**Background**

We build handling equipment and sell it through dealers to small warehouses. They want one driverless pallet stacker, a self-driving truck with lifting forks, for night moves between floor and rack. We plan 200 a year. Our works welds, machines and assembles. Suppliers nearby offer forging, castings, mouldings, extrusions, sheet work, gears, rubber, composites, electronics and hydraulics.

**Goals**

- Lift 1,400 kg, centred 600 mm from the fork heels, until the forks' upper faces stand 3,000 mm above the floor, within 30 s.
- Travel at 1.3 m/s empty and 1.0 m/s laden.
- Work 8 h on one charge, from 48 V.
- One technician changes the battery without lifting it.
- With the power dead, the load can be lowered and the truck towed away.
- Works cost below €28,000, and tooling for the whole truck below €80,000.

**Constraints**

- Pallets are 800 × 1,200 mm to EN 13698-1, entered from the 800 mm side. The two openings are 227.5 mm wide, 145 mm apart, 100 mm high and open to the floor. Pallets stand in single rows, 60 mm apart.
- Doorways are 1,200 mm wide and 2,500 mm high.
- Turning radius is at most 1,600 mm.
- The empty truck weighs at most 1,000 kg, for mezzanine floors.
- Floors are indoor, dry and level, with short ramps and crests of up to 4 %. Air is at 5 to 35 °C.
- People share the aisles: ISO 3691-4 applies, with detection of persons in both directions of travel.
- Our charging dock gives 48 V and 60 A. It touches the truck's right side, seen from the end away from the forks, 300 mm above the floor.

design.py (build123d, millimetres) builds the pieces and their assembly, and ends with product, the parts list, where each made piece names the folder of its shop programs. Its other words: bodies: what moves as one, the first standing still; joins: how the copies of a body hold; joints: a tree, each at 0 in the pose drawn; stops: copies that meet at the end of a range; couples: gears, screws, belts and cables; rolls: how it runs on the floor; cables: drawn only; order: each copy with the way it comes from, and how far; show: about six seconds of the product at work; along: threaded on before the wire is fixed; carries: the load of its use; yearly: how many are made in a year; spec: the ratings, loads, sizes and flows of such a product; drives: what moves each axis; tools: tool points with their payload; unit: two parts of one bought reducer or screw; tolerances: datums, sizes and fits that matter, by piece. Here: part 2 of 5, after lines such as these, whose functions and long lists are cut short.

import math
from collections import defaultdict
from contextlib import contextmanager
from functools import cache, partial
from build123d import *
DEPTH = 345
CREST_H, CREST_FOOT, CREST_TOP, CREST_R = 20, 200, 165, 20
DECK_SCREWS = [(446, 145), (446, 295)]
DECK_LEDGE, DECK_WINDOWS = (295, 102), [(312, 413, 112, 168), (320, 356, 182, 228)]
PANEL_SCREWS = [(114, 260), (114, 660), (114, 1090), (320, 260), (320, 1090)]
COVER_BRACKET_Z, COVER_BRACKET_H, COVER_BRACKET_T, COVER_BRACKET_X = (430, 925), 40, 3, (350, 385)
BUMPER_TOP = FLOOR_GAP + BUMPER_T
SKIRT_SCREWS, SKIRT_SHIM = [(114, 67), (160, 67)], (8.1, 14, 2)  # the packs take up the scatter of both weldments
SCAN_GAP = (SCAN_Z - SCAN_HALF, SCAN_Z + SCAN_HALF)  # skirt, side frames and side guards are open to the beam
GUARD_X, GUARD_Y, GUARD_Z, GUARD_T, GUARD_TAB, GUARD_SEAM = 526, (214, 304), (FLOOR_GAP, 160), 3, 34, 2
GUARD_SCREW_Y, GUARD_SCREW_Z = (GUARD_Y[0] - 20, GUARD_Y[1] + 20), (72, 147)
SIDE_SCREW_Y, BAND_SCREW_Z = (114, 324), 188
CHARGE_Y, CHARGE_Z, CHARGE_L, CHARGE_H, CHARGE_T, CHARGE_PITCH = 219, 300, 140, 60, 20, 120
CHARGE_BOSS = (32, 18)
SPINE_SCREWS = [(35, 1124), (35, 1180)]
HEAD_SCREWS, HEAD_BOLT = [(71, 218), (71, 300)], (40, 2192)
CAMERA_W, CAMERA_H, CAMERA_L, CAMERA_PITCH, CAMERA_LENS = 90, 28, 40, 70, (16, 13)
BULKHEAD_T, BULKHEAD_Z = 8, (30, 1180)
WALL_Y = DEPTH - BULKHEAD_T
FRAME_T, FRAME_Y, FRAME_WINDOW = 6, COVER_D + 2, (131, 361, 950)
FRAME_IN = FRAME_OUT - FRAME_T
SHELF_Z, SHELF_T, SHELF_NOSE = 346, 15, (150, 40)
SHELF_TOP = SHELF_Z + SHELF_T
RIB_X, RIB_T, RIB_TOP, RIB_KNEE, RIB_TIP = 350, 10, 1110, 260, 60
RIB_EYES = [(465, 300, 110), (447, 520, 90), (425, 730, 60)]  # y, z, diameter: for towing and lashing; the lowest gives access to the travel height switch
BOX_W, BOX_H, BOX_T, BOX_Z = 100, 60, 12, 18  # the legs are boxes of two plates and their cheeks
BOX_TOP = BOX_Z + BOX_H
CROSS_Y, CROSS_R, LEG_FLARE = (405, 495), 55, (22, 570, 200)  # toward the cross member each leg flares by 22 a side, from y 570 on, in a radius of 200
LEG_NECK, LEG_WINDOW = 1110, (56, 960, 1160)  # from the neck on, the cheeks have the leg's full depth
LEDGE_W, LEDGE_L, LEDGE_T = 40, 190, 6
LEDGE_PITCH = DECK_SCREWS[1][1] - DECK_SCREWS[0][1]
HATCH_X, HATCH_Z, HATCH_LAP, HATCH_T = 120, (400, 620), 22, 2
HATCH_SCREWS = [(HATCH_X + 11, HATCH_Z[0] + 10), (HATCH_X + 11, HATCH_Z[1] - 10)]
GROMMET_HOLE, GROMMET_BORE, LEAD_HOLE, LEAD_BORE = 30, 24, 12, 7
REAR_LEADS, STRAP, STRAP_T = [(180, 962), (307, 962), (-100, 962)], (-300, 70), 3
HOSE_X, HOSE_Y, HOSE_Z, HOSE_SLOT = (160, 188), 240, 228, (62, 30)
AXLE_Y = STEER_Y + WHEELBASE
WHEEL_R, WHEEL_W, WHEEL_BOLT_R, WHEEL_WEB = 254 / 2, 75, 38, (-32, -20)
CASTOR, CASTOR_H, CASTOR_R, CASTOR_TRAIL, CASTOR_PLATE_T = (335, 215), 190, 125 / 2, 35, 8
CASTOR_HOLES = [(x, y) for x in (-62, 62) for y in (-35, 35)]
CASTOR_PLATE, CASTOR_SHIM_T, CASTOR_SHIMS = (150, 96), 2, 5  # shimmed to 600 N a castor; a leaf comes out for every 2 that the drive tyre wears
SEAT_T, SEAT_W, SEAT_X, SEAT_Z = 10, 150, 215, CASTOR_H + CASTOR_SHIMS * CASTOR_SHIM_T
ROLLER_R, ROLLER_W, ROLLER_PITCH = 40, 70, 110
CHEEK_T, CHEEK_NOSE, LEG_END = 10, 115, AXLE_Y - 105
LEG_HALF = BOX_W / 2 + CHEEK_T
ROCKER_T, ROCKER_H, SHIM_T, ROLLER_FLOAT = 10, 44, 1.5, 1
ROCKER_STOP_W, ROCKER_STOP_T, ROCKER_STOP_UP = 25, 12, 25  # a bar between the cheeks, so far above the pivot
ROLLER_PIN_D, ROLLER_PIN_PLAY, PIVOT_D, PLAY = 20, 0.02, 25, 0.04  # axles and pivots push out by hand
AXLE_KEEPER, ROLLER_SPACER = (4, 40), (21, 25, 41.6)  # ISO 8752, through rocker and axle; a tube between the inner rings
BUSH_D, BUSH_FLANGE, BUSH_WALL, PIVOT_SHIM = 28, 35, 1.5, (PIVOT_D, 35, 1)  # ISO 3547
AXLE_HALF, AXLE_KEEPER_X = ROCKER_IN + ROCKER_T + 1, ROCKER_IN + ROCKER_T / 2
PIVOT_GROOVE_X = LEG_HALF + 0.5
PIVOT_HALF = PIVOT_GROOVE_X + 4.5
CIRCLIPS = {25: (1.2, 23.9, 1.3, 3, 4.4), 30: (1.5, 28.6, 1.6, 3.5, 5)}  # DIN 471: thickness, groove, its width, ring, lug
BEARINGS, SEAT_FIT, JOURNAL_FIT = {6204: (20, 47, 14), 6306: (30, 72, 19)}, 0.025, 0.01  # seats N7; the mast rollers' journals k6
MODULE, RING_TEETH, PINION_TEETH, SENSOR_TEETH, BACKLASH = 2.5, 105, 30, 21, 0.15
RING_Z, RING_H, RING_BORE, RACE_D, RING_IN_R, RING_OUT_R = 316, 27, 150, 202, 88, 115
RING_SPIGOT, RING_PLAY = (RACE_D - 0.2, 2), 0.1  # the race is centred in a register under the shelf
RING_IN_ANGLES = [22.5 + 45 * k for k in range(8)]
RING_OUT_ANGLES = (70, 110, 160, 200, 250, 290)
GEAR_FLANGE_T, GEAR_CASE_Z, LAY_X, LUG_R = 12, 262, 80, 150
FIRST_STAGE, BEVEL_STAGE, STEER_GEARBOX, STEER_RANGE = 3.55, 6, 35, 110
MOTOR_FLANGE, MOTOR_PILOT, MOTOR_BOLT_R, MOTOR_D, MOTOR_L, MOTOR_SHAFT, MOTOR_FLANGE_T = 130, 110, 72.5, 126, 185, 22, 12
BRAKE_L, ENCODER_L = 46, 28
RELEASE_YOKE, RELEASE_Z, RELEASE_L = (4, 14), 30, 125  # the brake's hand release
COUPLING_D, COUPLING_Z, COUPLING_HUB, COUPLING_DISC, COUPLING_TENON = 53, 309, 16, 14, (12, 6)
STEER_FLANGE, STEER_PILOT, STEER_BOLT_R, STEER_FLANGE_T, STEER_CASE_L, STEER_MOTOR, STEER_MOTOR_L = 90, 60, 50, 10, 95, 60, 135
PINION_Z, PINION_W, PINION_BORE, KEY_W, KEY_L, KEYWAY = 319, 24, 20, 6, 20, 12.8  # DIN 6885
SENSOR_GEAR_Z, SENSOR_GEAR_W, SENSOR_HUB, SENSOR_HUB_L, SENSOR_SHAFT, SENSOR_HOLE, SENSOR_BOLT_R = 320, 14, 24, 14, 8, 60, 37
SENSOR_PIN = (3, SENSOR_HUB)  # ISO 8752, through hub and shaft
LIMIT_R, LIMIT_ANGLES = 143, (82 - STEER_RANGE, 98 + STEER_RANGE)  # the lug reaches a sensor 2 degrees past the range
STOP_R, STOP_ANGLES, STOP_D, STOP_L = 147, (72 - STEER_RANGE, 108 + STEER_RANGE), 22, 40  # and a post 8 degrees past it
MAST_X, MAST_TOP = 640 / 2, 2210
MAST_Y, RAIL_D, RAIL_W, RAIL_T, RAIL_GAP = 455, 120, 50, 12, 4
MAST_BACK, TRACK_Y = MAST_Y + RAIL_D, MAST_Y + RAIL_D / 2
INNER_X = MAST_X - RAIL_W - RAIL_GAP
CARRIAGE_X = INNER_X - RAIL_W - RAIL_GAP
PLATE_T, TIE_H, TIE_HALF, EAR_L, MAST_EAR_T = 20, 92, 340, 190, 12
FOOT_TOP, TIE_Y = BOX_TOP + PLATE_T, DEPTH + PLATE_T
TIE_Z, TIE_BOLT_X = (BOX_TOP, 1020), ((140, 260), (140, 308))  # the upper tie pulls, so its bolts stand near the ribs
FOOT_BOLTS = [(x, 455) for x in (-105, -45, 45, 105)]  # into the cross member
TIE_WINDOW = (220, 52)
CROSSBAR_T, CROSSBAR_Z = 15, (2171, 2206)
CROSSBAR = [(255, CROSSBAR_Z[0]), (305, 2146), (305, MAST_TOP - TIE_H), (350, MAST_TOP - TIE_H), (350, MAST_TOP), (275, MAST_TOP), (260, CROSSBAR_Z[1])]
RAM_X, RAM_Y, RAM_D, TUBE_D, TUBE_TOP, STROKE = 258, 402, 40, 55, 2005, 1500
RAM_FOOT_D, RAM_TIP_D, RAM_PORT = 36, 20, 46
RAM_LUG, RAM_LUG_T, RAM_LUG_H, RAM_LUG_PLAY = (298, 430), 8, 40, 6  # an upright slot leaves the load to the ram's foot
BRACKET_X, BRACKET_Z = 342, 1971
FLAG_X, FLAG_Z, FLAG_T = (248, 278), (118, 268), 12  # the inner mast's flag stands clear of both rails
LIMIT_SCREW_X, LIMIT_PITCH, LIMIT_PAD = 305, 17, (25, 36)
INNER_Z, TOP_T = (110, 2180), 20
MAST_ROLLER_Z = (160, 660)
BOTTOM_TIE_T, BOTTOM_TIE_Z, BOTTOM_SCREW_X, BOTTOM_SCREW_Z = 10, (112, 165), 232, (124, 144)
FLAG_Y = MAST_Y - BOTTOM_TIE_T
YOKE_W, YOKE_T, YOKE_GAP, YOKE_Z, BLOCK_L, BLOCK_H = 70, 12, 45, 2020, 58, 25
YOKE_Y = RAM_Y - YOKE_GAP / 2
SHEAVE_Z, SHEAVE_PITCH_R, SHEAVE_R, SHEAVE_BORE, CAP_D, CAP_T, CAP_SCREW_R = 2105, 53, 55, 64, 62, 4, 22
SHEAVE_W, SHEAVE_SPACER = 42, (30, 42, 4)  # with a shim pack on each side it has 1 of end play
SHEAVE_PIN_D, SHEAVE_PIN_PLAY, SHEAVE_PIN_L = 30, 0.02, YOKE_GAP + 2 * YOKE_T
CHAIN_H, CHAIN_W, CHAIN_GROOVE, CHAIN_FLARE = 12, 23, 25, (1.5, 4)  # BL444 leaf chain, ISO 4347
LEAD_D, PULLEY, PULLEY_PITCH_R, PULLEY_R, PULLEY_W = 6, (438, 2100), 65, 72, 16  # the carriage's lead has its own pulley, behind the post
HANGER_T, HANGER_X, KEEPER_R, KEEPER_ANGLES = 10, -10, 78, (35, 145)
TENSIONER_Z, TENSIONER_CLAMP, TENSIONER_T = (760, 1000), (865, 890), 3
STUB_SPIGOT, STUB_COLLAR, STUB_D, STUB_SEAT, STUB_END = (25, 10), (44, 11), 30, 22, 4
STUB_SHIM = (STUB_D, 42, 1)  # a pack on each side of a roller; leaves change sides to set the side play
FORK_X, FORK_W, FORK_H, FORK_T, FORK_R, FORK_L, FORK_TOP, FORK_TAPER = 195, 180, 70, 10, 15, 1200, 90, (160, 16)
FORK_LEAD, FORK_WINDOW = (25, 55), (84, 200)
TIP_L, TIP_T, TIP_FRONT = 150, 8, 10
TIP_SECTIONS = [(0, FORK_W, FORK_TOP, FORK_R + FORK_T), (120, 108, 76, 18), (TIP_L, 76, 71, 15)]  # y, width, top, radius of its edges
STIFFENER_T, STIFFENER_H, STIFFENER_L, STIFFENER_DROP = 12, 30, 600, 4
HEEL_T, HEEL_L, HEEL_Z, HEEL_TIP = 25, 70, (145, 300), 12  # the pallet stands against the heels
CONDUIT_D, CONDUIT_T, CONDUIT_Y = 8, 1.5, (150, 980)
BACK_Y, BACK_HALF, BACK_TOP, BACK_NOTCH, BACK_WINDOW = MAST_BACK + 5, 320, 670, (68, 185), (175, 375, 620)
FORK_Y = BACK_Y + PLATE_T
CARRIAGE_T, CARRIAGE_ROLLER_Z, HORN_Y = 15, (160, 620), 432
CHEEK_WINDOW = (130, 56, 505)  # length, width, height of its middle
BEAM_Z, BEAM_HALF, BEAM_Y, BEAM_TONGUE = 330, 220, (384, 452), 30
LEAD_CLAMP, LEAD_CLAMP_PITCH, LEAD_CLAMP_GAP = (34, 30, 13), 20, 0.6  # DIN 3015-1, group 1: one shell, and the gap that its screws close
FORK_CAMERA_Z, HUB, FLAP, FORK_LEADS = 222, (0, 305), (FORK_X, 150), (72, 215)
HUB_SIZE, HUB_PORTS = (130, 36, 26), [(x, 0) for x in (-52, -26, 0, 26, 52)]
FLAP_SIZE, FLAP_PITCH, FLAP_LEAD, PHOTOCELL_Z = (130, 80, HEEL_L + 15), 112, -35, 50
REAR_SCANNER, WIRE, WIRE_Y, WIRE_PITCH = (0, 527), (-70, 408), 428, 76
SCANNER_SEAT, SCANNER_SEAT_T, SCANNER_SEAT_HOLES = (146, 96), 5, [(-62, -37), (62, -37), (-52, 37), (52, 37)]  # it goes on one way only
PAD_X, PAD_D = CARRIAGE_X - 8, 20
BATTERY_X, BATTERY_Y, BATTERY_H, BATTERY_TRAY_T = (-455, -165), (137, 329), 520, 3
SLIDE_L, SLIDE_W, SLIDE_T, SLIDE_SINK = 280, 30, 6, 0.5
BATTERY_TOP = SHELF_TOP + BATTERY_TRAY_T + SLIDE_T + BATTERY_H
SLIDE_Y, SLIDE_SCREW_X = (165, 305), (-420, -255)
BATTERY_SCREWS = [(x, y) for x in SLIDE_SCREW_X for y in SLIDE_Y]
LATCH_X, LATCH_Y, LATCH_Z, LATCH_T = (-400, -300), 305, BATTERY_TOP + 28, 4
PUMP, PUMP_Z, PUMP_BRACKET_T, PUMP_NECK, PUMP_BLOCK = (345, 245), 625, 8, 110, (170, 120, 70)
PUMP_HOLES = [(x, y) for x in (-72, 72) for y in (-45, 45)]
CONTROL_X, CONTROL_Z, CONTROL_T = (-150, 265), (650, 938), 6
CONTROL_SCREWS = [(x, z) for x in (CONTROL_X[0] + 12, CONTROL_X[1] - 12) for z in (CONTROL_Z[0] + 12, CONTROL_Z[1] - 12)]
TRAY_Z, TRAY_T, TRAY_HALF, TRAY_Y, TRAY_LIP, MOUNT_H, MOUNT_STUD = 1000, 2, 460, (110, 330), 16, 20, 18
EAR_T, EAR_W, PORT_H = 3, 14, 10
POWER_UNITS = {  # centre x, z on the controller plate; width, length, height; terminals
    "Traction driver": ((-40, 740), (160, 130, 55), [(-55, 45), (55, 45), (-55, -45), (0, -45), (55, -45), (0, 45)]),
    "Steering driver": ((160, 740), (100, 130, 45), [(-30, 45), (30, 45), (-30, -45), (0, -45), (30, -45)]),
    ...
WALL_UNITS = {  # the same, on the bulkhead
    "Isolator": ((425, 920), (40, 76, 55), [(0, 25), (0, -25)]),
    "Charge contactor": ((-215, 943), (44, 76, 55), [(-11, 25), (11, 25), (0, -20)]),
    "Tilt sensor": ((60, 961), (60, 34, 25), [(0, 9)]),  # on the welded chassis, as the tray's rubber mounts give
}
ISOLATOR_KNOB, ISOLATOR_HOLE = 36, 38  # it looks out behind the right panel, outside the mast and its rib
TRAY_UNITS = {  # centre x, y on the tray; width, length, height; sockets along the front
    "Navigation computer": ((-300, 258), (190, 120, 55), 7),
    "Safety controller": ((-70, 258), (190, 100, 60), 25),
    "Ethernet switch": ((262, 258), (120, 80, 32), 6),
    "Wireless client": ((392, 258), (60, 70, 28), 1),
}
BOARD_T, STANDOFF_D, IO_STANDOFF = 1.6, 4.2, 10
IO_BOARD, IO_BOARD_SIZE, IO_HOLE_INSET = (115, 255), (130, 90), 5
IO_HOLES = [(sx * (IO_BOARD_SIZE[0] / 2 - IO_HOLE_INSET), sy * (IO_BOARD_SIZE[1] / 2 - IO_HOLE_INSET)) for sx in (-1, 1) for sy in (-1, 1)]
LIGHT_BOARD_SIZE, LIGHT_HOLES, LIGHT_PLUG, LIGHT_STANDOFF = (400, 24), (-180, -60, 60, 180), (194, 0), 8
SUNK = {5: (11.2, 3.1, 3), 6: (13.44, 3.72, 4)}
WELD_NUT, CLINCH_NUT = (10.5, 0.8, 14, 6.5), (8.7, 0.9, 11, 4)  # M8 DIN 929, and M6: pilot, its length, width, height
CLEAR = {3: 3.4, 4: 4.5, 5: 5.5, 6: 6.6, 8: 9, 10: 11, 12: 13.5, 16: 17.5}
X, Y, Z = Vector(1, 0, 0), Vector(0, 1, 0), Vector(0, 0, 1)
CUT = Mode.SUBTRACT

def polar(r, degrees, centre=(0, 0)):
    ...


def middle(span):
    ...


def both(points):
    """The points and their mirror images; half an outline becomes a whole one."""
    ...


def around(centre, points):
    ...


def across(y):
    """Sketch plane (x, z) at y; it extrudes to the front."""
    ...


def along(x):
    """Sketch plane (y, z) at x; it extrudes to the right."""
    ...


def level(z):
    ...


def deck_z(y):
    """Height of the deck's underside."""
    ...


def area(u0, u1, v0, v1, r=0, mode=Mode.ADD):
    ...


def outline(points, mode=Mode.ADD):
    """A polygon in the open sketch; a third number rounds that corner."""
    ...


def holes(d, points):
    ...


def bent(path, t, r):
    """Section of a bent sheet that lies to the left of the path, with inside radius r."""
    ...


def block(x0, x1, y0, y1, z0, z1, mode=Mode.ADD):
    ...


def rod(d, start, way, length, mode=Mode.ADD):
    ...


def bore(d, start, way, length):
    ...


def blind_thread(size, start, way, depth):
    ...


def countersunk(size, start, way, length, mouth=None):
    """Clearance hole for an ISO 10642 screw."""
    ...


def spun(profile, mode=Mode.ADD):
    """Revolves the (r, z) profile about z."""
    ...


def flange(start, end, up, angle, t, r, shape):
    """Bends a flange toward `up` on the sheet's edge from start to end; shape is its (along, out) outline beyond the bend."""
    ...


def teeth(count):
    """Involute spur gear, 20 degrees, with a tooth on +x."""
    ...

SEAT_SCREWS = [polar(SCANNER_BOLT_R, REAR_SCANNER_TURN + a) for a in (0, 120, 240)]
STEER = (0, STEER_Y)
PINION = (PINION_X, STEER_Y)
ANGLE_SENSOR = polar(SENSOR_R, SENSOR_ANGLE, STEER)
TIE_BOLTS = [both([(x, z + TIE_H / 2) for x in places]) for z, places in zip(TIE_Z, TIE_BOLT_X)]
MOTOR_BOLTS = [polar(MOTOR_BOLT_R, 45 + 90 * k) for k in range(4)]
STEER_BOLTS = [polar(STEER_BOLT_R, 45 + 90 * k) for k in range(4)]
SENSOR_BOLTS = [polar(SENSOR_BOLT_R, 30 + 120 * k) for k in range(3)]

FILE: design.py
RING_IN_BOLTS = [polar(RING_IN_R, a) for a in RING_IN_ANGLES]
RING_OUT_BOLTS = [polar(RING_OUT_R, a) for a in RING_OUT_ANGLES]
STOP_POSTS = [polar(STOP_R, a, STEER) for a in STOP_ANGLES]
STEER_LIMITS = [polar(LIMIT_R, a, STEER) for a in LIMIT_ANGLES]
GUARD_SCREWS = [(y, z) for y in GUARD_SCREW_Y for z in GUARD_SCREW_Z]
CHARGE_SCREWS = [(CHARGE_Y + s * CHARGE_PITCH / 2, CHARGE_Z) for s in (-1, 1)]
ISOLATOR = WALL_UNITS["Isolator"][0]
TENSIONER_SCREWS = [(0, TENSIONER_Z[0] + 10), (0, TENSIONER_Z[1] - 10)]
LEDGE_X, LEDGE_Y = DECK_SCREWS[0][0], DECK_SCREWS[0][1] + LEDGE_PITCH / 2


def ears(width):
    """The two fixing holes of an electrical unit."""
    return both([(width / 2 + EAR_W / 2, 0)])


def unit_screws(units):
    return [p for centre, size, _ in units.values() for p in around(centre, ears(size[0]))]


@cache
def make_bulkhead():
    low, high = BULKHEAD_Z
    with BuildPart() as bulkhead:
        with BuildSketch(across(DEPTH)):
            outline(both([(RIB_X + 20, BOX_Z), (RIB_X + 40, low), (FRAME_IN, low), (FRAME_IN, high), (CREST_FOOT - 2, high), (CREST_TOP - 2, high + CREST_H)]))
            area(-HATCH_X, HATCH_X, *HATCH_Z, 20, CUT)
            with Locations((middle(HOSE_X), HOSE_Z)):
                SlotOverall(*HOSE_SLOT, mode=CUT)
            holes(GROMMET_HOLE, REAR_LEADS)
            holes(ISOLATOR_HOLE, [ISOLATOR])
            holes(CLEAR[16], TIE_BOLTS[0] + TIE_BOLTS[1])
            holes(8, [(x, LATCH_Z) for x in LATCH_X])
            holes(6, [*both(HATCH_SCREWS), *both(SPINE_SCREWS), *CONTROL_SCREWS, *TENSIONER_SCREWS, STRAP])
            holes(4, unit_screws(WALL_UNITS))
        extrude(amount=BULKHEAD_T)
    return bulkhead.part


@cache
def make_drive_shelf():
    with BuildPart() as shelf:
        with BuildSketch(level(SHELF_Z)):
            outline(both([(FRAME_IN, WALL_Y), (FRAME_IN, FRAME_Y), (SEAT_X, FRAME_Y), SHELF_NOSE]))
            holes(MOTOR_PILOT, [STEER])
            holes(STEER_PILOT, [PINION])
            holes(SENSOR_HOLE + 2, [ANGLE_SENSOR])
            with Locations((middle(HOSE_X), HOSE_Y)):
                SlotOverall(*HOSE_SLOT, mode=CUT)
            holes(CLEAR[10], around(STEER, RING_IN_BOLTS) + STOP_POSTS)
            holes(12, STEER_LIMITS)  # M12 x 1
            holes(8, around(STEER, MOTOR_BOLTS))
            holes(6, around(PINION, STEER_BOLTS) + BATTERY_SCREWS)
            holes(4, around(ANGLE_SENSOR, SENSOR_BOLTS))
        extrude(amount=SHELF_T)
        bore(RING_SPIGOT[0] + RING_PLAY, (*STEER, SHELF_Z), Z, RING_SPIGOT[1])
    return shelf.part


@cache
def make_side_frame():
    """Open to the side, so that the battery slides out."""
    (post, sill, lintel), back = FRAME_WINDOW, DEPTH - 2
    with BuildPart() as frame:
        with BuildSketch(along(0)):
            outline([(FRAME_Y, BUMPER_TOP), (back, BUMPER_TOP), (back, sill), (post, sill, 3), (post, lintel, 15), (back, lintel), (back, deck_z(back) - 2), (FRAME_Y, deck_z(FRAME_Y) - 2)])
            area(0, GUARD_Y[0] + 6, *SCAN_GAP, 5, CUT)  # the corner scanner looks along the flank
            holes(CHARGE_BOSS[0] + 4, [(CHARGE_Y, CHARGE_Z)])
            holes(6, [*PANEL_SCREWS, *CHARGE_SCREWS, *((y, BAND_SCREW_Z) for y in SIDE_SCREW_Y)])
            holes(CLEAR[6], [(SIDE_SCREW_Y[0], z) for z in COVER_BRACKET_Z])
            holes(CLEAR[8], SKIRT_SCREWS)
            holes(WELD_NUT[0], GUARD_SCREWS)
        extrude(amount=FRAME_T / 2, both=True)
    return frame.part


@cache
def make_mast_rib():
    with BuildPart() as rib:
        with BuildSketch(along(0)):
            outline([(DEPTH, BOX_Z), (MAST_BACK + 2, BOX_Z, 5), (MAST_BACK + 2, RIB_KNEE, 100), (DEPTH + RIB_TIP, RIB_TOP, 20), (DEPTH, RIB_TOP)])
            for y, z, d in RIB_EYES:
                holes(d, [(y, z)])
        extrude(amount=RIB_T / 2, both=True)
    return rib.part


CROSS_HALF, OUTRIGGER_L, VENT_D = FORK_X - LEG_HALF, RIB_X - FORK_X - LEG_HALF, 12
WEB_H = BOX_H - 2 * BOX_T


@cache
def make_cross_beam():
    """A web between the legs."""
    with BuildPart() as beam:
        Box(2 * CROSS_HALF, CHEEK_T, WEB_H)
    return beam.part


@cache
def make_outer_cross_beam():
    """A web from a leg to its rib."""
    with BuildPart() as beam:
        Box(OUTRIGGER_L, PLATE_T, WEB_H)
    return beam.part


@cache
def make_leg():
    """Top or bottom of both legs, in one piece with the cross member and the wings to the ribs, so that no weld lies across a leg where it is bent most."""
    (back, front), (flare, knee, knee_r) = CROSS_Y, LEG_FLARE
    edge = [(LEG_HALF + flare, front, CROSS_R), (LEG_HALF, knee, knee_r), (LEG_HALF, LEG_NECK, 0), (BOX_W / 2, LEG_NECK, 0), (BOX_W / 2, LEG_END, 0)]
    width, start, end = LEG_WINDOW
    right = [(CROSS_HALF, back, CROSS_R), (CROSS_HALF, DEPTH, 0), (RIB_X, DEPTH, 0), (RIB_X, front, 0),
             *((FORK_X + x, y, r) for x, y, r in edge), *((FORK_X - x, y, r) for x, y, r in reversed(edge))]
    with BuildPart() as leg:
        with BuildSketch():
            outline([*right, *((-x, y, r) for x, y, r in reversed(right))])
            with Locations(*both([(FORK_X, (start + end) / 2)])):
                SlotOverall(end - start, width, rotation=90, mode=CUT)
            holes(VENT_D, both([(RIB_X - OUTRIGGER_L / 2, DEPTH + 2 * VENT_D)]))
            holes(8, FOOT_BOLTS)
        extrude(amount=BOX_T)
    return leg.part


@cache
def make_leg_cheek():
    """The leg's web; it grows to the full depth where the leg is bent least, and carries the rocker."""
    root, neck = DEPTH - AXLE_Y, LEG_NECK - AXLE_Y + 2
    lower = [(root, BOX_Z + BOX_T), (neck, BOX_Z + BOX_T), (neck + BOX_T, BOX_Z), (CHEEK_NOSE, BOX_Z, 25)]
    with BuildPart() as cheek:
        with BuildSketch(along(0)):
            outline([*lower, *((y, BOX_Z + BOX_TOP - z, *r) for y, z, *r in reversed(lower))])
            holes(PIVOT_D, [(0, ROLLER_R)])
        extrude(amount=CHEEK_T / 2, both=True)
    return cheek.part


@cache
def make_rocker_stop():
    with BuildPart() as stop:
        Box(BOX_W, ROCKER_STOP_W, ROCKER_STOP_T)
    return stop.part


@cache
def make_castor_seat():
    with BuildPart() as seat:
        with BuildSketch(Plane.XZ):
            bent([(SEAT_X, SHELF_Z), (SEAT_X, SEAT_Z), (FRAME_IN, SEAT_Z)], SEAT_T, 2 * SEAT_T)
        extrude(amount=SEAT_W / 2, both=True)
        for x, y in around((CASTOR[0], 0), CASTOR_HOLES):
            bore(10, (x, y, SEAT_Z), Z, SEAT_T)
    return seat.part


@cache
def make_castor_shim():
    with BuildPart() as shim:
        with BuildSketch():
            RectangleRounded(*CASTOR_PLATE, 10)
            RectangleRounded(96, 60, 15, mode=CUT)
            holes(CLEAR[10], CASTOR_HOLES)
        extrude(amount=CASTOR_SHIM_T)
    return shim.part


@cache
def make_ledge():
    """Carries the electronics tray."""
    with BuildPart() as ledge:
        with BuildSketch():
            x0, x1 = FRAME_IN - LEDGE_W - LEDGE_X, FRAME_IN - LEDGE_X
            outline([(x0, -LEDGE_L / 2, 8), (x1, -LEDGE_L / 2), (x1, LEDGE_L / 2), (x0, LEDGE_L / 2, 8)])
            holes(6, [(0, -LEDGE_PITCH / 2), (0, LEDGE_PITCH / 2)])
        extrude(amount=-LEDGE_T)
    return ledge.part


@cache
def make_deck_ledge():
    """Carries the deck, and backs it all round the buttons."""
    (inner, front), back = DECK_LEDGE, LEDGE_Y + LEDGE_L / 2
    with BuildPart() as ledge:
        with BuildSketch():
            outline([(inner, front, 8), (FRAME_IN, front), (FRAME_IN, back), (FRAME_IN - LEDGE_W, back, 8), (inner, DECK_WINDOWS[1][3] + 20, 8)])
            for window in DECK_WINDOWS:
                area(*window, 3, CUT)
            holes(6, DECK_SCREWS)
        extrude(amount=LEDGE_T / 2, both=True)
    return ledge.part


@cache
def make_pump_bracket():
    half, front, slot = PUMP_BLOCK[0] / 2 + 3, -PUMP_BLOCK[1] / 2 - 3, PUMP_NECK / 2 + 1
    with BuildPart() as bracket:
        with BuildSketch():
            area(-half, half, front, WALL_Y - PUMP[1])
            area(-slot, slot, 2 * front - slot, slot, slot - 5, CUT)
            holes(8, PUMP_HOLES)
        extrude(amount=-PUMP_BRACKET_T)
    return bracket.part


@cache
def make_rocker():
    with BuildPart() as rocker:
        with BuildSketch():
            SlotOverall(ROLLER_PITCH + ROCKER_H, ROCKER_H)
            holes(BUSH_D, [(0, 0)])
            holes(ROLLER_PIN_D, both([(ROLLER_PITCH / 2, 0)]))
        extrude(amount=ROCKER_T)
        for x in (-ROLLER_PITCH / 2, ROLLER_PITCH / 2):
            bore(AXLE_KEEPER[0], (x, -ROCKER_H / 2, ROCKER_T / 2), Y, ROCKER_H)
    return rocker.part


def end_to_end(half):
    """A profile that is the same at both ends, from its upper half."""
    return [*half, *((r, -z) for r, z in reversed(half))]


@cache
def make_roller_pin():
    with BuildPart() as pin:
        Cylinder((ROLLER_PIN_D - ROLLER_PIN_PLAY) / 2, 2 * AXLE_HALF)
        chamfer(pin.edges().filter_by(GeomType.CIRCLE), 1)
        for z in (-AXLE_KEEPER_X, AXLE_KEEPER_X):
            bore(AXLE_KEEPER[0], (0, -ROLLER_PIN_D / 2, z), Y, ROLLER_PIN_D)
    return pin.part


@cache
def make_roller_spacer():
    bore_d, outer_d, length = ROLLER_SPACER
    with BuildPart() as spacer:
        ring(bore_d, outer_d, -length / 2, length / 2)
    return spacer.part


def circlip_groove(d, z, way=1):
    _, groove, width, _, _ = CIRCLIPS[d]
    spun([(groove / 2, z), (d, z), (d, z + way * width), (groove / 2, z + way * width)], CUT)


@cache
def make_rocker_pin():
    with BuildPart() as pin:
        rod(PIVOT_D - PLAY, (0, 0, -PIVOT_HALF), Z, 2 * PIVOT_HALF)
        rims = pin.edges().filter_by(GeomType.CIRCLE).sort_by(Axis.Z)
        chamfer([rims[0], rims[-1]], 1)
        for way in (-1, 1):
            circlip_groove(PIVOT_D, way * PIVOT_GROOVE_X, way)
    return pin.part


# ---------------------------------------------------------------- Steering gears
@cache
def make_steering_pinion():
    with BuildPart() as pinion:
        with BuildSketch() as section:
            teeth(PINION_TEETH)
            Circle(PINION_BORE / 2, mode=CUT)
            area(0, KEYWAY, -KEY_W / 2, KEY_W / 2, mode=CUT)
        extrude(section.sketch, PINION_W)
    return pinion.part


SENSOR_PIN_Z = SENSOR_GEAR_W + SENSOR_HUB_L / 2


@cache
def make_sensor_gear():
    with BuildPart() as gear:
        with BuildSketch() as section:
            teeth(SENSOR_TEETH)
        extrude(section.sketch, SENSOR_GEAR_W)
        rod(SENSOR_HUB, (0, 0, SENSOR_GEAR_W), Z, SENSOR_HUB_L)
        bore(SENSOR_SHAFT, (0, 0, 0), Z, SENSOR_GEAR_W + SENSOR_HUB_L)
        bore(SENSOR_PIN[0], (-SENSOR_HUB / 2, 0, SENSOR_PIN_Z), X, SENSOR_HUB)
    return gear.part


STOP_THREAD = 20


@cache
def make_stop_post():
    with BuildPart() as post:
        rod(STOP_D, (0, 0, 0), -Z, STOP_L)
        chamfer(post.edges().filter_by(GeomType.CIRCLE), 1)
        blind_thread(10, (0, 0, 0), -Z, STOP_THREAD)
    return post.part


# ---------------------------------------------------------------- Outer mast
OUTER_STRAND, INNER_STRAND = RAM_X + SHEAVE_PITCH_R, RAM_X - SHEAVE_PITCH_R
WIRE_SCREWS = [(WIRE[0] + s * WIRE_PITCH / 2, WIRE[1]) for s in (-1, 1)]
LEAD_FRONT, LEAD_REAR = PULLEY[0] - PULLEY_PITCH_R, PULLEY[0] + PULLEY_PITCH_R


def rail_section():
    """Channel with its back on the x axis."""
    area(-RAIL_D / 2, RAIL_D / 2, 0, RAIL_W)
    area(RAIL_T - RAIL_D / 2, RAIL_D / 2 - RAIL_T, RAIL_T, RAIL_W, mode=CUT)


@cache
def make_outer_rail():
    with BuildPart() as rail:
        with BuildSketch(level(FOOT_TOP)):
            rail_section()
        extrude(amount=MAST_TOP - FOOT_TOP)
    return rail.part


@cache
def make_mast_foot():
    with BuildPart() as foot:
        with BuildSketch(level(BOX_TOP)):
            area(-TIE_HALF, TIE_HALF, TIE_Y, MAST_BACK)
            holes(RAM_FOOT_D + 0.5, both([(RAM_X, RAM_Y)]))
            holes(CLEAR[8], FOOT_BOLTS)
            holes(6, both([(PAD_X, TRACK_Y)]) + around(REAR_SCANNER, SCANNER_SEAT_HOLES))
            holes(5, WIRE_SCREWS)
        extrude(amount=PLATE_T)
    return foot.part


@cache
def make_scanner_seat():
    """Comes off the mast foot from above, with the rear scanner on it."""
    with BuildPart() as plate:
        with BuildSketch():
            RectangleRounded(*SCANNER_SEAT, 8)
            holes(CLEAR[6], SCANNER_SEAT_HOLES)
        extrude(amount=SCANNER_SEAT_T)
        for x, y in SEAT_SCREWS:
            countersunk(5, (x, y, 0), Z, SCANNER_SEAT_T)
    return plate.part


@cache
def make_mast_tie():
    with BuildPart() as tie:
        with BuildSketch(across(TIE_Y)):
            area(-TIE_HALF, TIE_HALF, 0, TIE_H)
            with Locations((0, TIE_H / 2)):
                SlotOverall(*TIE_WINDOW, mode=CUT)
            holes(16, both([(x, TIE_H / 2) for x in sorted({*TIE_BOLT_X[0], *TIE_BOLT_X[1]})]))
        extrude(amount=PLATE_T)
    return tie.part


@cache
def make_mast_ear():
    """Joins a rail to a tie or to the crossbar."""
    with BuildPart() as ear:
        with BuildSketch(along(0)):
            outline([(0, 0), (EAR_L - 15, 0, 10), (EAR_L - 15, TIE_H, 10), (0, TIE_H)])
        extrude(amount=MAST_EAR_T / 2, both=True)
    return ear.part


@cache
def make_crossbar():
    with BuildPart() as crossbar:
        with BuildSketch(across(WALL_Y + CROSSBAR_T)):
            outline(both(CROSSBAR))
            holes(8, both([HEAD_BOLT]))
        extrude(amount=CROSSBAR_T)
    return crossbar.part


def rail_bracket(inner_x, front_y):
    """Outline of a bracket that wraps the outer rail's front corner."""
    outline([(inner_x, front_y, 5), (BRACKET_X, front_y, 5), (BRACKET_X, TRACK_Y + 15, 5), (MAST_X, TRACK_Y + 15), (MAST_X, MAST_Y), (inner_x, MAST_Y)])


@cache
def make_ram_bracket():
    with BuildPart() as bracket:
        with BuildSketch():
            rail_bracket(RAM_LUG[0] - 14, RAM_LUG[1])
        extrude(amount=PLATE_T / 2, both=True)
        blind_thread(8, (*RAM_LUG, 0), Y, 15)
    return bracket.part


@cache
def make_anchor_lug():
    with BuildPart() as lug:
        with BuildSketch():
            rail_bracket(OUTER_STRAND - 17, BEAM_Y[0])
            holes(CLEAR[12], [(OUTER_STRAND, RAM_Y)])
        extrude(amount=PLATE_T / 2, both=True)
    return lug.part


# ---------------------------------------------------------------- Inner mast
YOKE_FRONT, YOKE_BACK = YOKE_Y - YOKE_T, YOKE_Y + YOKE_GAP + YOKE_T
CAP_SCREWS = [(0, -CAP_SCREW_R), (0, CAP_SCREW_R)]


@cache
def make_inner_rail():
    with BuildPart() as rail:
        with BuildSketch(level(INNER_Z[0])):
            rail_section()
        extrude(amount=INNER_Z[1] - INNER_Z[0])
        for z in MAST_ROLLER_Z:
            bore(STUB_SPIGOT[0], (0, 0, z), Y, RAIL_T)
        for z in BOTTOM_SCREW_Z:
            bore(8, (-RAIL_D / 2, INNER_X - BOTTOM_SCREW_X, z), X, RAIL_D)
    return rail.part


@cache
def make_top_plate():
    outer, inner, rail = RAM_X + YOKE_W / 2 + 4, RAM_X - YOKE_W / 2 - 4, INNER_X - RAIL_W
    right = [(rail - 66, YOKE_BACK), (inner, YOKE_FRONT - 4), (outer, YOKE_FRONT - 4), (outer, YOKE_BACK + 4), (INNER_X, YOKE_BACK + 8), (INNER_X, MAST_BACK), (rail - 26, MAST_BACK), (rail - 66, TRACK_Y + 10)]
    with BuildPart() as plate:
        with BuildSketch(level(INNER_Z[1])):
            outline(both(right))
        extrude(amount=TOP_T)
    return plate.part


@cache
def make_yoke_cheek():
    with BuildPart() as cheek:
        with BuildSketch(Plane.XZ):
            area(-YOKE_W / 2, YOKE_W / 2, YOKE_Z - SHEAVE_Z, INNER_Z[1] - SHEAVE_Z)
            holes(SHEAVE_PIN_D, [(0, 0)])
            holes(5, CAP_SCREWS)
        extrude(amount=-YOKE_T)
    return cheek.part


@cache
def make_ram_block():
    with BuildPart() as ram_block:
        block(-BLOCK_L / 2, BLOCK_L / 2, YOKE_Y - RAM_Y, YOKE_Y + YOKE_GAP - RAM_Y, -BLOCK_H / 2, BLOCK_H / 2)
        bore(RAM_TIP_D, (0, 0, -BLOCK_H / 2), Z, BLOCK_H)
        bore(8, (0, 0, 0), X, YOKE_W)
    return ram_block.part


@cache
def make_bottom_tie():
    with BuildPart() as tie:
        with BuildSketch(across(MAST_Y)):
            area(-INNER_X, INNER_X, *BOTTOM_TIE_Z, 5)
            holes(CLEAR[8], both([(BOTTOM_SCREW_X, z) for z in BOTTOM_SCREW_Z]))
        extrude(amount=BOTTOM_TIE_T)
    return tie.part


@cache
def make_height_flag():
    with BuildPart() as flag:
        Box(FLAG_X[1] - FLAG_X[0], FLAG_T, FLAG_Z[1] - FLAG_Z[0])
    return flag.part


LIMIT_SCREWS = [(0, -LIMIT_PITCH / 2), (0, LIMIT_PITCH / 2)]


@cache
def make_sensor_pad():
    """Holds a height sensor off the outer rail, in line with the flag."""
    with BuildPart() as pad:
        with BuildSketch():
            Rectangle(*LIMIT_PAD)
            holes(4, LIMIT_SCREWS)
        extrude(amount=FLAG_Y - MAST_Y)
    return pad.part


STUB_GROOVE_Z, STUB_R = STUB_COLLAR[1] + STUB_SEAT + 2 * STUB_SHIM[2], (STUB_D + JOURNAL_FIT) / 2
STUB_TOP = STUB_GROOVE_Z + CIRCLIPS[STUB_D][2] + STUB_END
STUB_JOURNAL = [(0, STUB_TOP), (STUB_R - 1, STUB_TOP), (STUB_R, STUB_TOP - 1), (STUB_R, STUB_COLLAR[1]), (STUB_COLLAR[0] / 2 - 1, STUB_COLLAR[1]), (STUB_COLLAR[0] / 2, STUB_COLLAR[1] - 1)]

STUB_FOOT = [(STUB_COLLAR[0] / 2, 0), (STUB_SPIGOT[0] / 2 - 0.15, 0), (STUB_SPIGOT[0] / 2 - 0.15, 1 - STUB_SPIGOT[1]), (STUB_SPIGOT[0] / 2 - 1.15, -STUB_SPIGOT[1]), (0, -STUB_SPIGOT[1])]


@cache
def make_roller_stub():
    with BuildPart() as stub:
        spun(STUB_JOURNAL + STUB_FOOT)
        circlip_groove(STUB_D, STUB_GROOVE_Z)
    return stub.part


SHEAVE_FACE = RAM_Y - SHEAVE_W / 2
GROOVE_Z, GROOVE_R = ((SHEAVE_W - CHAIN_GROOVE) / 2, (SHEAVE_W + CHAIN_GROOVE) / 2), SHEAVE_PITCH_R - CHAIN_H / 2


@cache
def make_sheave():
    """The chain runs midway between the bearings."""
    outer, width = BEARINGS[6306][1] - SEAT_FIT, BEARINGS[6306][2]
    (z0, z1), (flare, flare_h) = GROOVE_Z, CHAIN_FLARE
    with BuildPart() as sheave:
        rod(2 * SHEAVE_R, (0, 0, 0), Z, SHEAVE_W)
        bore(SHEAVE_BORE, (0, 0, 0), Z, SHEAVE_W)
        for z, way in ((0, 1), (SHEAVE_W, -1)):  # bearing seats, 6306
            spun([(0, z), (outer / 2 + 0.8, z), (outer / 2, z + way * 0.8), (outer / 2, z + way * width), (0, z + way * width)], CUT)
        spun([(GROOVE_R, z0), (SHEAVE_R - flare_h, z0), (SHEAVE_R, z0 - flare), (SHEAVE_R, z1 + flare), (SHEAVE_R - flare_h, z1), (GROOVE_R, z1)], CUT)
    return sheave.part


KEEPERS = [polar(KEEPER_R, a, PULLEY) for a in KEEPER_ANGLES]


@cache
def make_pulley_hanger():
    (y, z), top = PULLEY, INNER_Z[1]
    rear, front = KEEPERS
    with BuildPart() as hanger:
        with BuildSketch(along(HANGER_X)):
            outline([(y + 2, top), (front[0] - 10, front[1] + 10, 8), (front[0] - 10, front[1] - 10, 8), (y, z - 24, 20), (rear[0] + 12, rear[1] - 10, 8), (rear[0] + 12, top)])
            holes(10, [PULLEY])
            holes(4, KEEPERS)
        extrude(amount=-HANGER_T)
    return hanger.part


PIN_THREAD = 16


@cache
def make_sheave_pin():
    with BuildPart() as pin:
        rod(SHEAVE_PIN_D - SHEAVE_PIN_PLAY, (0, 0, 0), -Z, SHEAVE_PIN_L)
        chamfer(pin.edges().filter_by(GeomType.CIRCLE), 1)
        blind_thread(8, (0, 0, 0), -Z, PIN_THREAD)
    return pin.part


@cache
def make_sheave_cap():
    with BuildPart() as cap:
        with BuildSketch():
            Circle(CAP_D / 2)
            holes(CLEAR[8], [(0, 0)])
            holes(CLEAR[5], CAP_SCREWS)
        extrude(amount=CAP_T)
    return cap.part


# ---------------------------------------------------------------- Carriage and forks
FORK_LOW = FORK_TOP - FORK_H
TIP_LOW = FORK_LOW + FORK_TAPER[1]
FLAP_SCREWS = [(FLAP[0] + s * FLAP_PITCH / 2, FLAP[1] + 25) for s in (-1, 1)]
FORK_CAMERA_SCREWS = both([(CAMERA_PITCH / 2, FORK_CAMERA_Z)])
TONGUE_X, LEAD_CLAMP_SCREWS = -LEAD_CLAMP[2], both([(LEAD_CLAMP_PITCH / 2, 0)])


@cache
def make_carriage_plate():
    inside = FORK_W / 2 - FORK_T - STIFFENER_T
    with BuildPart() as plate:
        with BuildSketch(across(FORK_Y)):
            outline([(x, z, 15) for x, z in both([(BACK_HALF, FORK_LOW - STIFFENER_DROP), (BACK_HALF, HEEL_Z[1] + 15), (CARRIAGE_X + 15, BACK_WINDOW[1] + 35), (CARRIAGE_X + 15, BACK_TOP)])])
            for x in (-FORK_X, FORK_X):  # the legs pass through
                area(x - inside, x + inside, -FORK_R, FORK_TOP - FORK_T, 10, CUT)
            area(-BACK_NOTCH[0], BACK_NOTCH[0], -20, BACK_NOTCH[1], 15, CUT)  # the rear scanner looks through
            area(-BACK_WINDOW[0], BACK_WINDOW[0], *BACK_WINDOW[1:], 25, CUT)
            holes(CAMERA_LENS[0] + 6, [(0, FORK_CAMERA_Z)])
            holes(LEAD_HOLE, [*both([FORK_LEADS]), (FLAP[0] + FLAP_LEAD, FLAP[1])])
            holes(4, [*FORK_CAMERA_SCREWS, *around(HUB, ears(HUB_SIZE[0])), *FLAP_SCREWS])
        extrude(amount=PLATE_T)
    return plate.part


@cache
def make_carriage_cheek():
    front, low, high = MAST_Y + 5, BEAM_Z - 0.4, BEAM_Z + PLATE_T
    horn = [(front, high + 70), (HORN_Y, high + 30), (HORN_Y, high), (BEAM_Y[1], high), (BEAM_Y[1], low), (HORN_Y, low), (HORN_Y, low - 30), (front, low - 70)]
    with BuildPart() as cheek:
        with BuildSketch(along(0)):
            outline([(front, INNER_Z[0], 10), (BACK_Y, INNER_Z[0]), (BACK_Y, BACK_TOP - 10), (front, BACK_TOP - 10, 10), *horn])
            holes(STUB_SPIGOT[0], [(TRACK_Y, z) for z in CARRIAGE_ROLLER_Z])
            with Locations((TRACK_Y + 10, CHEEK_WINDOW[2])):
                SlotOverall(*CHEEK_WINDOW[:2], rotation=90, mode=CUT)
        extrude(amount=CARRIAGE_T / 2, both=True)
    return cheek.part


@cache
def make_chain_beam():
    with BuildPart() as beam:
        with BuildSketch(level(BEAM_Z)):
            area(-BEAM_HALF, BEAM_HALF, *BEAM_Y, 4)
            area(TONGUE_X - BEAM_TONGUE, TONGUE_X, BEAM_Y[0], LEAD_REAR + BEAM_TONGUE, 10)  # carries the clamp of the carriage's lead
            holes(CLEAR[12], both([(INNER_STRAND, RAM_Y)]))
            holes(6, [(WIRE[0], WIRE_Y)])
        extrude(amount=PLATE_T)
        for y, z in around((LEAD_REAR, BEAM_Z + PLATE_T / 2), LEAD_CLAMP_SCREWS):
            blind_thread(6, (TONGUE_X, y, z), -X, 12)
    return beam.part


@cache
def make_fork():
    """For a pallet of 800 x 1200, EN 13698-1."""
    half, length = FORK_W / 2, FORK_L - TIP_L
    with BuildPart() as fork:
        with BuildSketch(Plane.XZ):
            bent([(half, FORK_LOW), (half, FORK_TOP), (-half, FORK_TOP), (-half, FORK_LOW)], FORK_T, FORK_R)
        extrude(amount=-length)
        with BuildSketch(along(0)):
            outline([(length - FORK_TAPER[0], FORK_LOW), (length, FORK_LOW), (length, TIP_LOW)])
            with Locations(FORK_LEAD):
                Circle(LEAD_HOLE / 2)
        extrude(amount=half, both=True, mode=CUT)
        with BuildSketch(level(FORK_TOP)):  # the load rollers rock up into this window
            with Locations((0, AXLE_Y - FORK_Y)):
                RectangleRounded(*FORK_WINDOW, 10)
        extrude(amount=-FORK_T, mode=CUT)
    return fork.part


@cache
def make_fork_heel():
    """One on each side of a fork carries its moment up into the carriage plate. The seam runs right round it; its toes are ground and crack-tested."""
    with BuildPart() as heel:
        with BuildSketch(along(0)):
            outline([(0, FORK_LOW), (HEEL_L, FORK_LOW, 25), (HEEL_L, HEEL_Z[0], 60), (HEEL_TIP, HEEL_Z[1], 5), (0, HEEL_Z[1])])
            holes(LEAD_HOLE, [FORK_LEAD])
        extrude(amount=HEEL_T / 2, both=True)
    return heel.part


CONDUIT_X = FORK_X - FORK_W / 2 + FORK_T + CONDUIT_D / 2


@cache
def make_conduit():
    """Keeps the photocell's lead off the leg."""
    with BuildPart() as conduit:
        rod(CONDUIT_D, (0, CONDUIT_Y[0], 0), Y, CONDUIT_Y[1] - CONDUIT_Y[0])
        bore(CONDUIT_D - 2 * CONDUIT_T, (0, 0, 0), Y, FORK_L)
    return conduit.part


@cache
def make_fork_stiffener():
    """One inside each web, along its lower edge."""
    with BuildPart() as bar:
        block(-STIFFENER_T / 2, STIFFENER_T / 2, 0, STIFFENER_L, -STIFFENER_H / 2, STIFFENER_H / 2)
    return bar.part


def tip_body(inset, length, bottom):
    """The fork's nose as a solid, inset from its outer face."""
    with BuildPart() as body:
        for y, width, top, r in TIP_SECTIONS:
            with BuildSketch(across(y)):
                half = width / 2 - inset
                outline([(-half, bottom), (half, bottom), (half, top - inset, r - inset), (-half, top - inset, r - inset)])
        loft(ruled=True)
        if length < TIP_L:
            split(bisect_by=across(length))
        fillet([e for e in body.faces().sort_by(Axis.Y)[-1].edges() if e.center().Z > bottom + 1], 4 if inset else 8)
    return body.part


@cache
def tip_casting():
    with BuildPart() as casting:
        add(tip_body(0, TIP_L, TIP_LOW))
        add(tip_body(TIP_T, TIP_L - TIP_FRONT, TIP_LOW - 1), mode=CUT)
    return casting.part


@cache
def make_fork_tip():
    """Leads in by 52 at each side and by 19 on top."""
    with BuildPart() as tip:
        add(tip_casting())
        bore(12, (0, TIP_L, PHOTOCELL_Z), -Y, TIP_FRONT)  # M12 x 1
    return tip.part


# ---------------------------------------------------------------- Carriers of the electrics
TRAY_MOUNTS = both(DECK_SCREWS)


@cache
def make_battery_tray():
    t, (front, back) = BATTERY_TRAY_T, (BATTERY_Y[0] - 1 - BATTERY_TRAY_T, BATTERY_Y[1] + 1 + BATTERY_TRAY_T)
    with BuildPart() as tray:
        with BuildSketch(along(BATTERY_X[0])):
            bent([(front, SHELF_TOP + 40), (front, SHELF_TOP), (back, SHELF_TOP), (back, SHELF_TOP + 40)], t, t)
        extrude(amount=BATTERY_X[1] - BATTERY_X[0] - t)
        edge, width = BATTERY_X[1] - t, SLIDE_Y[1] - SLIDE_Y[0]  # the end stop
        flange((edge, SLIDE_Y[1], SHELF_TOP), (edge, SLIDE_Y[0], SHELF_TOP), Z, 90, t, t, [(0, 0), (width, 0), (width, 24, 5), (0, 24, 5)])
        for x, y in BATTERY_SCREWS:
            bore(CLEAR[6], (x, y, SHELF_TOP), Z, t)
    return tray.part


SLIDE_MOUTH = SUNK[6][0] + 2 * SLIDE_SINK


@cache
def make_battery_slide():
    """The screws' heads lie under its face."""
    with BuildPart() as slide_strip:
        block(BATTERY_X[0], BATTERY_X[0] + SLIDE_L, -SLIDE_W / 2, SLIDE_W / 2, -SLIDE_T / 2, SLIDE_T / 2)
        for x in SLIDE_SCREW_X:
            countersunk(6, (x, 0, SLIDE_T / 2), -Z, SLIDE_T, SLIDE_MOUTH)
    return slide_strip.part


@cache
def make_battery_latch():
    t = LATCH_T
    with BuildPart() as latch:
        with BuildSketch(along(LATCH_X[0] - 20)):
            bent([(LATCH_Y - 16, BATTERY_TOP), (WALL_Y, BATTERY_TOP), (WALL_Y, LATCH_Z + 16)], t, t)
        extrude(amount=LATCH_X[1] - LATCH_X[0] + 40)
        for x in LATCH_X:
            bore(CLEAR[8], (x, LATCH_Y, BATTERY_TOP), Z, t)
            bore(CLEAR[8], (x, WALL_Y, LATCH_Z), -Y, t)
    return latch.part


@cache
def make_controller_plate():
    with BuildPart() as plate:
        with BuildSketch(across(WALL_Y)):
            area(*CONTROL_X, *CONTROL_Z, 6)
            holes(CLEAR[6], CONTROL_SCREWS)
            holes(4, unit_screws(POWER_UNITS))
        extrude(amount=CONTROL_T)
    return plate.part


@cache
def make_electronics_tray():
    (front, back), t = TRAY_Y, TRAY_T
    with BuildPart() as tray:
        with BuildSketch(along(0)):
            bent([(back, TRAY_Z - TRAY_LIP), (back, TRAY_Z), (front, TRAY_Z), (front, TRAY_Z - TRAY_LIP)], t, t)
        extrude(amount=TRAY_HALF, both=True)
        for d, places in ((CLEAR[6], TRAY_MOUNTS), (CLEAR[4], unit_screws(TRAY_UNITS)), (STANDOFF_D, around(IO_BOARD, IO_HOLES))):
            for x, y in places:
                bore(d, (x, y, TRAY_Z), -Z, t)
    return tray.part


def bare_board(size, mounts):
    with BuildPart() as board:
        with BuildSketch():
            RectangleRounded(*size, 2)
            holes(3.2, mounts)
        extrude(amount=BOARD_T)
    return board.part


@cache
def make_io_board():
    return bare_board(IO_BOARD_SIZE, IO_HOLES)


@cache
def make_light_board():
    return bare_board(LIGHT_BOARD_SIZE, [(x, 0) for x in LIGHT_HOLES])


# ---------------------------------------------------------------- Bought: drive unit, about the steering axis
RACE_TOP, CASE_TOP = SHELF_Z + RING_SPIGOT[1], RING_Z - GEAR_FLANGE_T
INPUT_R = LAY_X / (1 + FIRST_STAGE)
STAGE_Z, STAGE_W = GEAR_CASE_Z + 11, 20
CROWN_R = (60, 78)
WHEEL_SHAFT, WHEEL_PILOT, WHEEL_BEARING, WHEEL_SEAL = 40, 50, (68, 19), (62, 7)
WHEEL_BEARING_X, SNOUT_X, CASE_X = (3, 31), -6, (44, 104)
WHEEL_BOLTS = [polar(WHEEL_BOLT_R, 60 * k) for k in range(6)]
MOTOR_TOP = SHELF_TOP + MOTOR_FLANGE_T + MOTOR_L
STEER_CASE_TOP = SHELF_TOP + STEER_CASE_L


def ring(bore_d, outer_d, z0, z1, mode=Mode.ADD):
    spun([(bore_d / 2, z0), (outer_d / 2, z0), (outer_d / 2, z1), (bore_d / 2, z1)], mode)


def raceway(play, mode):
    z, r = RING_Z + RING_H / 2 + 1, RACE_D / 2
    spun([(r - 1, z - 7 - play), (r + 6 + play, z), (r - 1, z + 7 + play)], mode)


@cache
def make_slewing_ring_inner():
    with BuildPart() as inner:
        ring(RING_BORE, RING_SPIGOT[0], RING_Z + 2, RACE_TOP)
        chamfer(inner.edges().filter_by(GeomType.CIRCLE).group_by(Axis.Z)[-1], 0.5)
        raceway(0, Mode.ADD)
        for x, y in RING_IN_BOLTS:
            bore(10, (x, y, RACE_TOP), -Z, RACE_TOP - RING_Z)
    return inner.part


@cache
def make_slewing_ring_gear():
    with BuildPart() as outer:
        with BuildSketch(level(RING_Z)) as section:
            teeth(RING_TEETH)
            Circle(RACE_D / 2, mode=CUT)
            holes(10, RING_OUT_BOLTS)
        extrude(section.sketch, RING_H)
        raceway(0.1, CUT)
    return outer.part


@cache
def make_gearbox_housing():
    with BuildPart() as housing:
        with BuildSketch(level(CASE_TOP)):
            Circle(RING_OUT_R + 11)
            area(-15, 15, 0, LUG_R - 1)  # lug for the limit sensors and stops
            holes(CLEAR[10], RING_OUT_BOLTS)
        extrude(amount=GEAR_FLANGE_T)
        ring(RACE_D - 12, RACE_D - 0.1, RING_Z, RING_Z + 1.5)
        with BuildSketch(level(GEAR_CASE_Z)):
            with Locations((LAY_X, 0)):
                Circle(LUG_R - LAY_X - 1)
            with Locations((LAY_X / 4, 0)):
                SlotCenterToCenter(LAY_X / 2, 76)
        extrude(amount=CASE_TOP - GEAR_CASE_Z)
        with BuildSketch(along(CASE_X[0])):
            with Locations((0, WHEEL_R)):
                Circle(CROWN_R[1] + 14)
            outline(both([(70, WHEEL_R + 55), (45, GEAR_CASE_Z)]))
        extrude(amount=CASE_X[1] - CASE_X[0])
        rod(WHEEL_BEARING[0] + 18, (SNOUT_X, 0, WHEEL_R), X, CASE_X[0] - SNOUT_X)
        # oil space and bearing seats
        bore(2 * (LAY_X - INPUT_R) + 4, (LAY_X, 0, STAGE_Z - 2), Z, STAGE_W + 4)
        bore(2 * INPUT_R + 6, (0, 0, STAGE_Z - 0.05), Z, STAGE_W + 0.1)
        bore(32.1, (0, 0, STAGE_Z), Z, RING_Z - STAGE_Z)
        bore(COUPLING_D + 5, (0, 0, COUPLING_Z - 2), Z, RING_Z)
        bore(30.1, (LAY_X, 0, WHEEL_R + CROWN_R[0]), Z, STAGE_Z - WHEEL_R - CROWN_R[0])
        bore(2 * CROWN_R[1] + 10, (CASE_X[0] + 8, 0, WHEEL_R), X, CASE_X[1] - CASE_X[0] - 15)
        bore(WHEEL_SEAL[0], (SNOUT_X, 0, WHEEL_R), X, CASE_X[0] + 8 - SNOUT_X)
        for x in WHEEL_BEARING_X:
            bore(WHEEL_BEARING[0], (x, 0, WHEEL_R), X, WHEEL_BEARING[1])
    return housing.part


@cache
def make_gearbox_input():
    """Pinion at its pitch circle, with a keyed stub for the coupling."""
    with BuildPart() as pinion:
        rod(2 * INPUT_R - 0.2, (0, 0, STAGE_Z), Z, STAGE_W)
        rod(32, (0, 0, STAGE_Z), Z, COUPLING_Z - STAGE_Z)
        rod(MOTOR_SHAFT, (0, 0, COUPLING_Z), Z, COUPLING_HUB - 1)
        shaft_key(COUPLING_Z + 1, COUPLING_Z + COUPLING_HUB - 1)
    return pinion.part


def shaft_key(z0, z1):
    block(0, MOTOR_SHAFT / 2 + 2.5, -KEY_W / 2, KEY_W / 2, z0, z1)


@cache
def make_coupling_hub(tenon):
    """Its tenon lies at that angle to its keyway."""
    with BuildPart() as hub:
        rod(COUPLING_D, (0, 0, 0), Z, COUPLING_HUB + COUPLING_TENON[1])
        with BuildSketch(level(COUPLING_HUB)):
            Circle(COUPLING_D)
            Rectangle(3 * COUPLING_D, COUPLING_TENON[0], rotation=tenon, mode=CUT)
        extrude(amount=COUPLING_TENON[1], mode=CUT)
        bore(MOTOR_SHAFT, (0, 0, 0), Z, 2 * COUPLING_HUB)
        block(0, MOTOR_SHAFT / 2 + 2.8, -KEY_W / 2, KEY_W / 2, 0, 2 * COUPLING_HUB, CUT)
    return hub.part


@cache
def make_coupling_disc():
    (w, h), r = COUPLING_TENON, COUPLING_D / 2
    with BuildPart() as disc:
        rod(COUPLING_D, (0, 0, 0), Z, COUPLING_DISC)
        block(-w / 2, w / 2, -r, r, 0, h + 0.2, CUT)
        block(-r, r, -w / 2, w / 2, COUPLING_DISC - h - 0.2, COUPLING_DISC, CUT)
    return disc.part


@cache
def make_gearbox_layshaft():
    """Spur wheel and bevel pinion at their pitch surfaces."""
    near, far = ((r / BEVEL_STAGE - 0.2, WHEEL_R + r) for r in CROWN_R)
    wheel = LAY_X - INPUT_R - 0.1
    with BuildPart() as shaft:
        spun([(0, near[1]), near, far, (far[0], far[1] + 8), (15, far[1] + 8), (15, STAGE_Z), (wheel, STAGE_Z), (wheel, STAGE_Z + STAGE_W), (0, STAGE_Z + STAGE_W)])
    return shaft.part


@cache
def make_gearbox_output():
    """Wheel shaft with its crown wheel, along z."""
    near, far = ((r, LAY_X - r / BEVEL_STAGE) for r in CROWN_R)
    face, back, shaft = WHEEL_WEB[1], CASE_X[0] + 11, WHEEL_SHAFT / 2
    hub = [(0, WHEEL_WEB[0]), (WHEEL_PILOT / 2, WHEEL_WEB[0]), (WHEEL_PILOT / 2, face), (WHEEL_BOLT_R + 12, face), (WHEEL_BOLT_R + 12, face + 12), (shaft, face + 12)]
    with BuildPart() as output:
        spun([*hub, (shaft, back), (far[0], back), far, near, (near[0], back + 8), (0, back + 8)])
        for x, y in WHEEL_BOLTS:
            bore(10, (x, y, face), Z, 12)
    return output.part


@cache
def make_ring(bore_d, outer_d, width):
    """Seals, shims and bearing rings."""
    with BuildPart() as plain:
        ring(bore_d, outer_d, 0, width)
    return plain.part


@cache
def make_bearing_ring(size, outer):
    bore_d, outer_d, width = BEARINGS[size]
    land = round(bore_d + 0.32 * (outer_d - bore_d), 1)
    with BuildPart() as race:
        ring(*((land + 0.6, outer_d) if outer else (bore_d, land)), 0, width)
        if size == 6306:
            play = 0.05 * outer
            ring(land - 1, land + 14 + 2 * play, width / 4 - play, 3 * width / 4 + play, CUT if outer else Mode.ADD)
    return race.part


@cache
def make_drive_wheel():
    half, rim = WHEEL_W / 2, WHEEL_R - 22
    with BuildPart() as wheel:
        spun([(WHEEL_PILOT / 2, WHEEL_WEB[0]), (rim - 10, WHEEL_WEB[0]), (rim - 10, -half), (rim, -half), (rim, half), (rim - 10, half), (rim - 10, WHEEL_WEB[1]), (WHEEL_PILOT / 2, WHEEL_WEB[1])])
        for x, y in WHEEL_BOLTS:
            bore(CLEAR[10], (x, y, WHEEL_WEB[0]), Z, 12)
    return wheel.part


@cache
def make_drive_tyre():
    with BuildPart() as tyre:
        spun([(WHEEL_R - 22, -WHEEL_W / 2), (WHEEL_R, -WHEEL_W / 2, 6), (WHEEL_R, WHEEL_W / 2, 6), (WHEEL_R - 22, WHEEL_W / 2)])
    return tyre.part


def motor_flange(side, t, pilot, bolts, size):
    with BuildSketch(level(SHELF_TOP)) as face:
        RectangleRounded(side, side, 8)
        holes(CLEAR[size], bolts)
    extrude(face.sketch, t)
    rod(pilot - 0.03, (0, 0, SHELF_TOP), -Z, 5)


@cache
def make_traction_stator():
    with BuildPart() as stator:
        motor_flange(MOTOR_FLANGE, MOTOR_FLANGE_T, MOTOR_PILOT, MOTOR_BOLTS, 8)
        rod(MOTOR_D, (0, 0, SHELF_TOP), Z, MOTOR_TOP - SHELF_TOP)
        block(-30, 30, -MOTOR_D / 2 - 22, 0, MOTOR_TOP - 70, MOTOR_TOP - 10)  # terminal box
        bore(71, (0, 0, SHELF_TOP + 34), Z, MOTOR_L - 50)
        bore(MOTOR_SHAFT + 0.1, (0, 0, SHELF_Z), Z, MOTOR_TOP)
    return stator.part


@cache
def make_traction_rotor():
    with BuildPart() as rotor:
        end = COUPLING_Z + COUPLING_HUB + COUPLING_DISC + 1
        rod(MOTOR_SHAFT, (0, 0, end), Z, MOTOR_TOP + BRAKE_L + 14 - end)
        rod(70, (0, 0, SHELF_TOP + 35), Z, MOTOR_L - 52)
        shaft_key(end, end + COUPLING_HUB - 2)
    return rotor.part


@cache
def make_traction_brake():
    with BuildPart() as brake:
        ring(MOTOR_SHAFT + 0.5, MOTOR_D - 6, MOTOR_TOP, MOTOR_TOP + BRAKE_L)
        ring(MOTOR_D - 16, MOTOR_D, MOTOR_TOP + 8, MOTOR_TOP + 14, CUT)
        # the hand release: a yoke, and a latching lever behind the front cover
        (t, h), r, z = RELEASE_YOKE, MOTOR_D / 2 - 3, MOTOR_TOP + RELEASE_Z
        with BuildSketch(level(z - h / 2)):
            Circle(r + t)
            Circle(r - t, mode=CUT)
            area(-MOTOR_D, MOTOR_D, h / 2, MOTOR_D, mode=CUT)
        extrude(amount=h)
        rod(8, (0, -r, z), -Y, RELEASE_L - r)
        rod(18, (0, -RELEASE_L, z), Y, 25)
    return brake.part


@cache
def make_traction_encoder():
    with BuildPart() as encoder:
        rod(64, (0, 0, MOTOR_TOP + BRAKE_L), Z, ENCODER_L)
        bore(MOTOR_SHAFT + 0.5, (0, 0, MOTOR_TOP + BRAKE_L), Z, 16)
    return encoder.part


@cache
def make_steering_gearbox():
    with BuildPart() as case:
        motor_flange(STEER_FLANGE, STEER_FLANGE_T, STEER_PILOT, STEER_BOLTS, 6)
        rod(STEER_FLANGE - 10, (0, 0, SHELF_TOP), Z, STEER_CASE_L)
        bore(60.2, (0, 0, SHELF_TOP + 30), Z, STEER_CASE_L - 45)
        bore(25.1, (0, 0, SHELF_Z), Z, STEER_CASE_TOP)
    return case.part
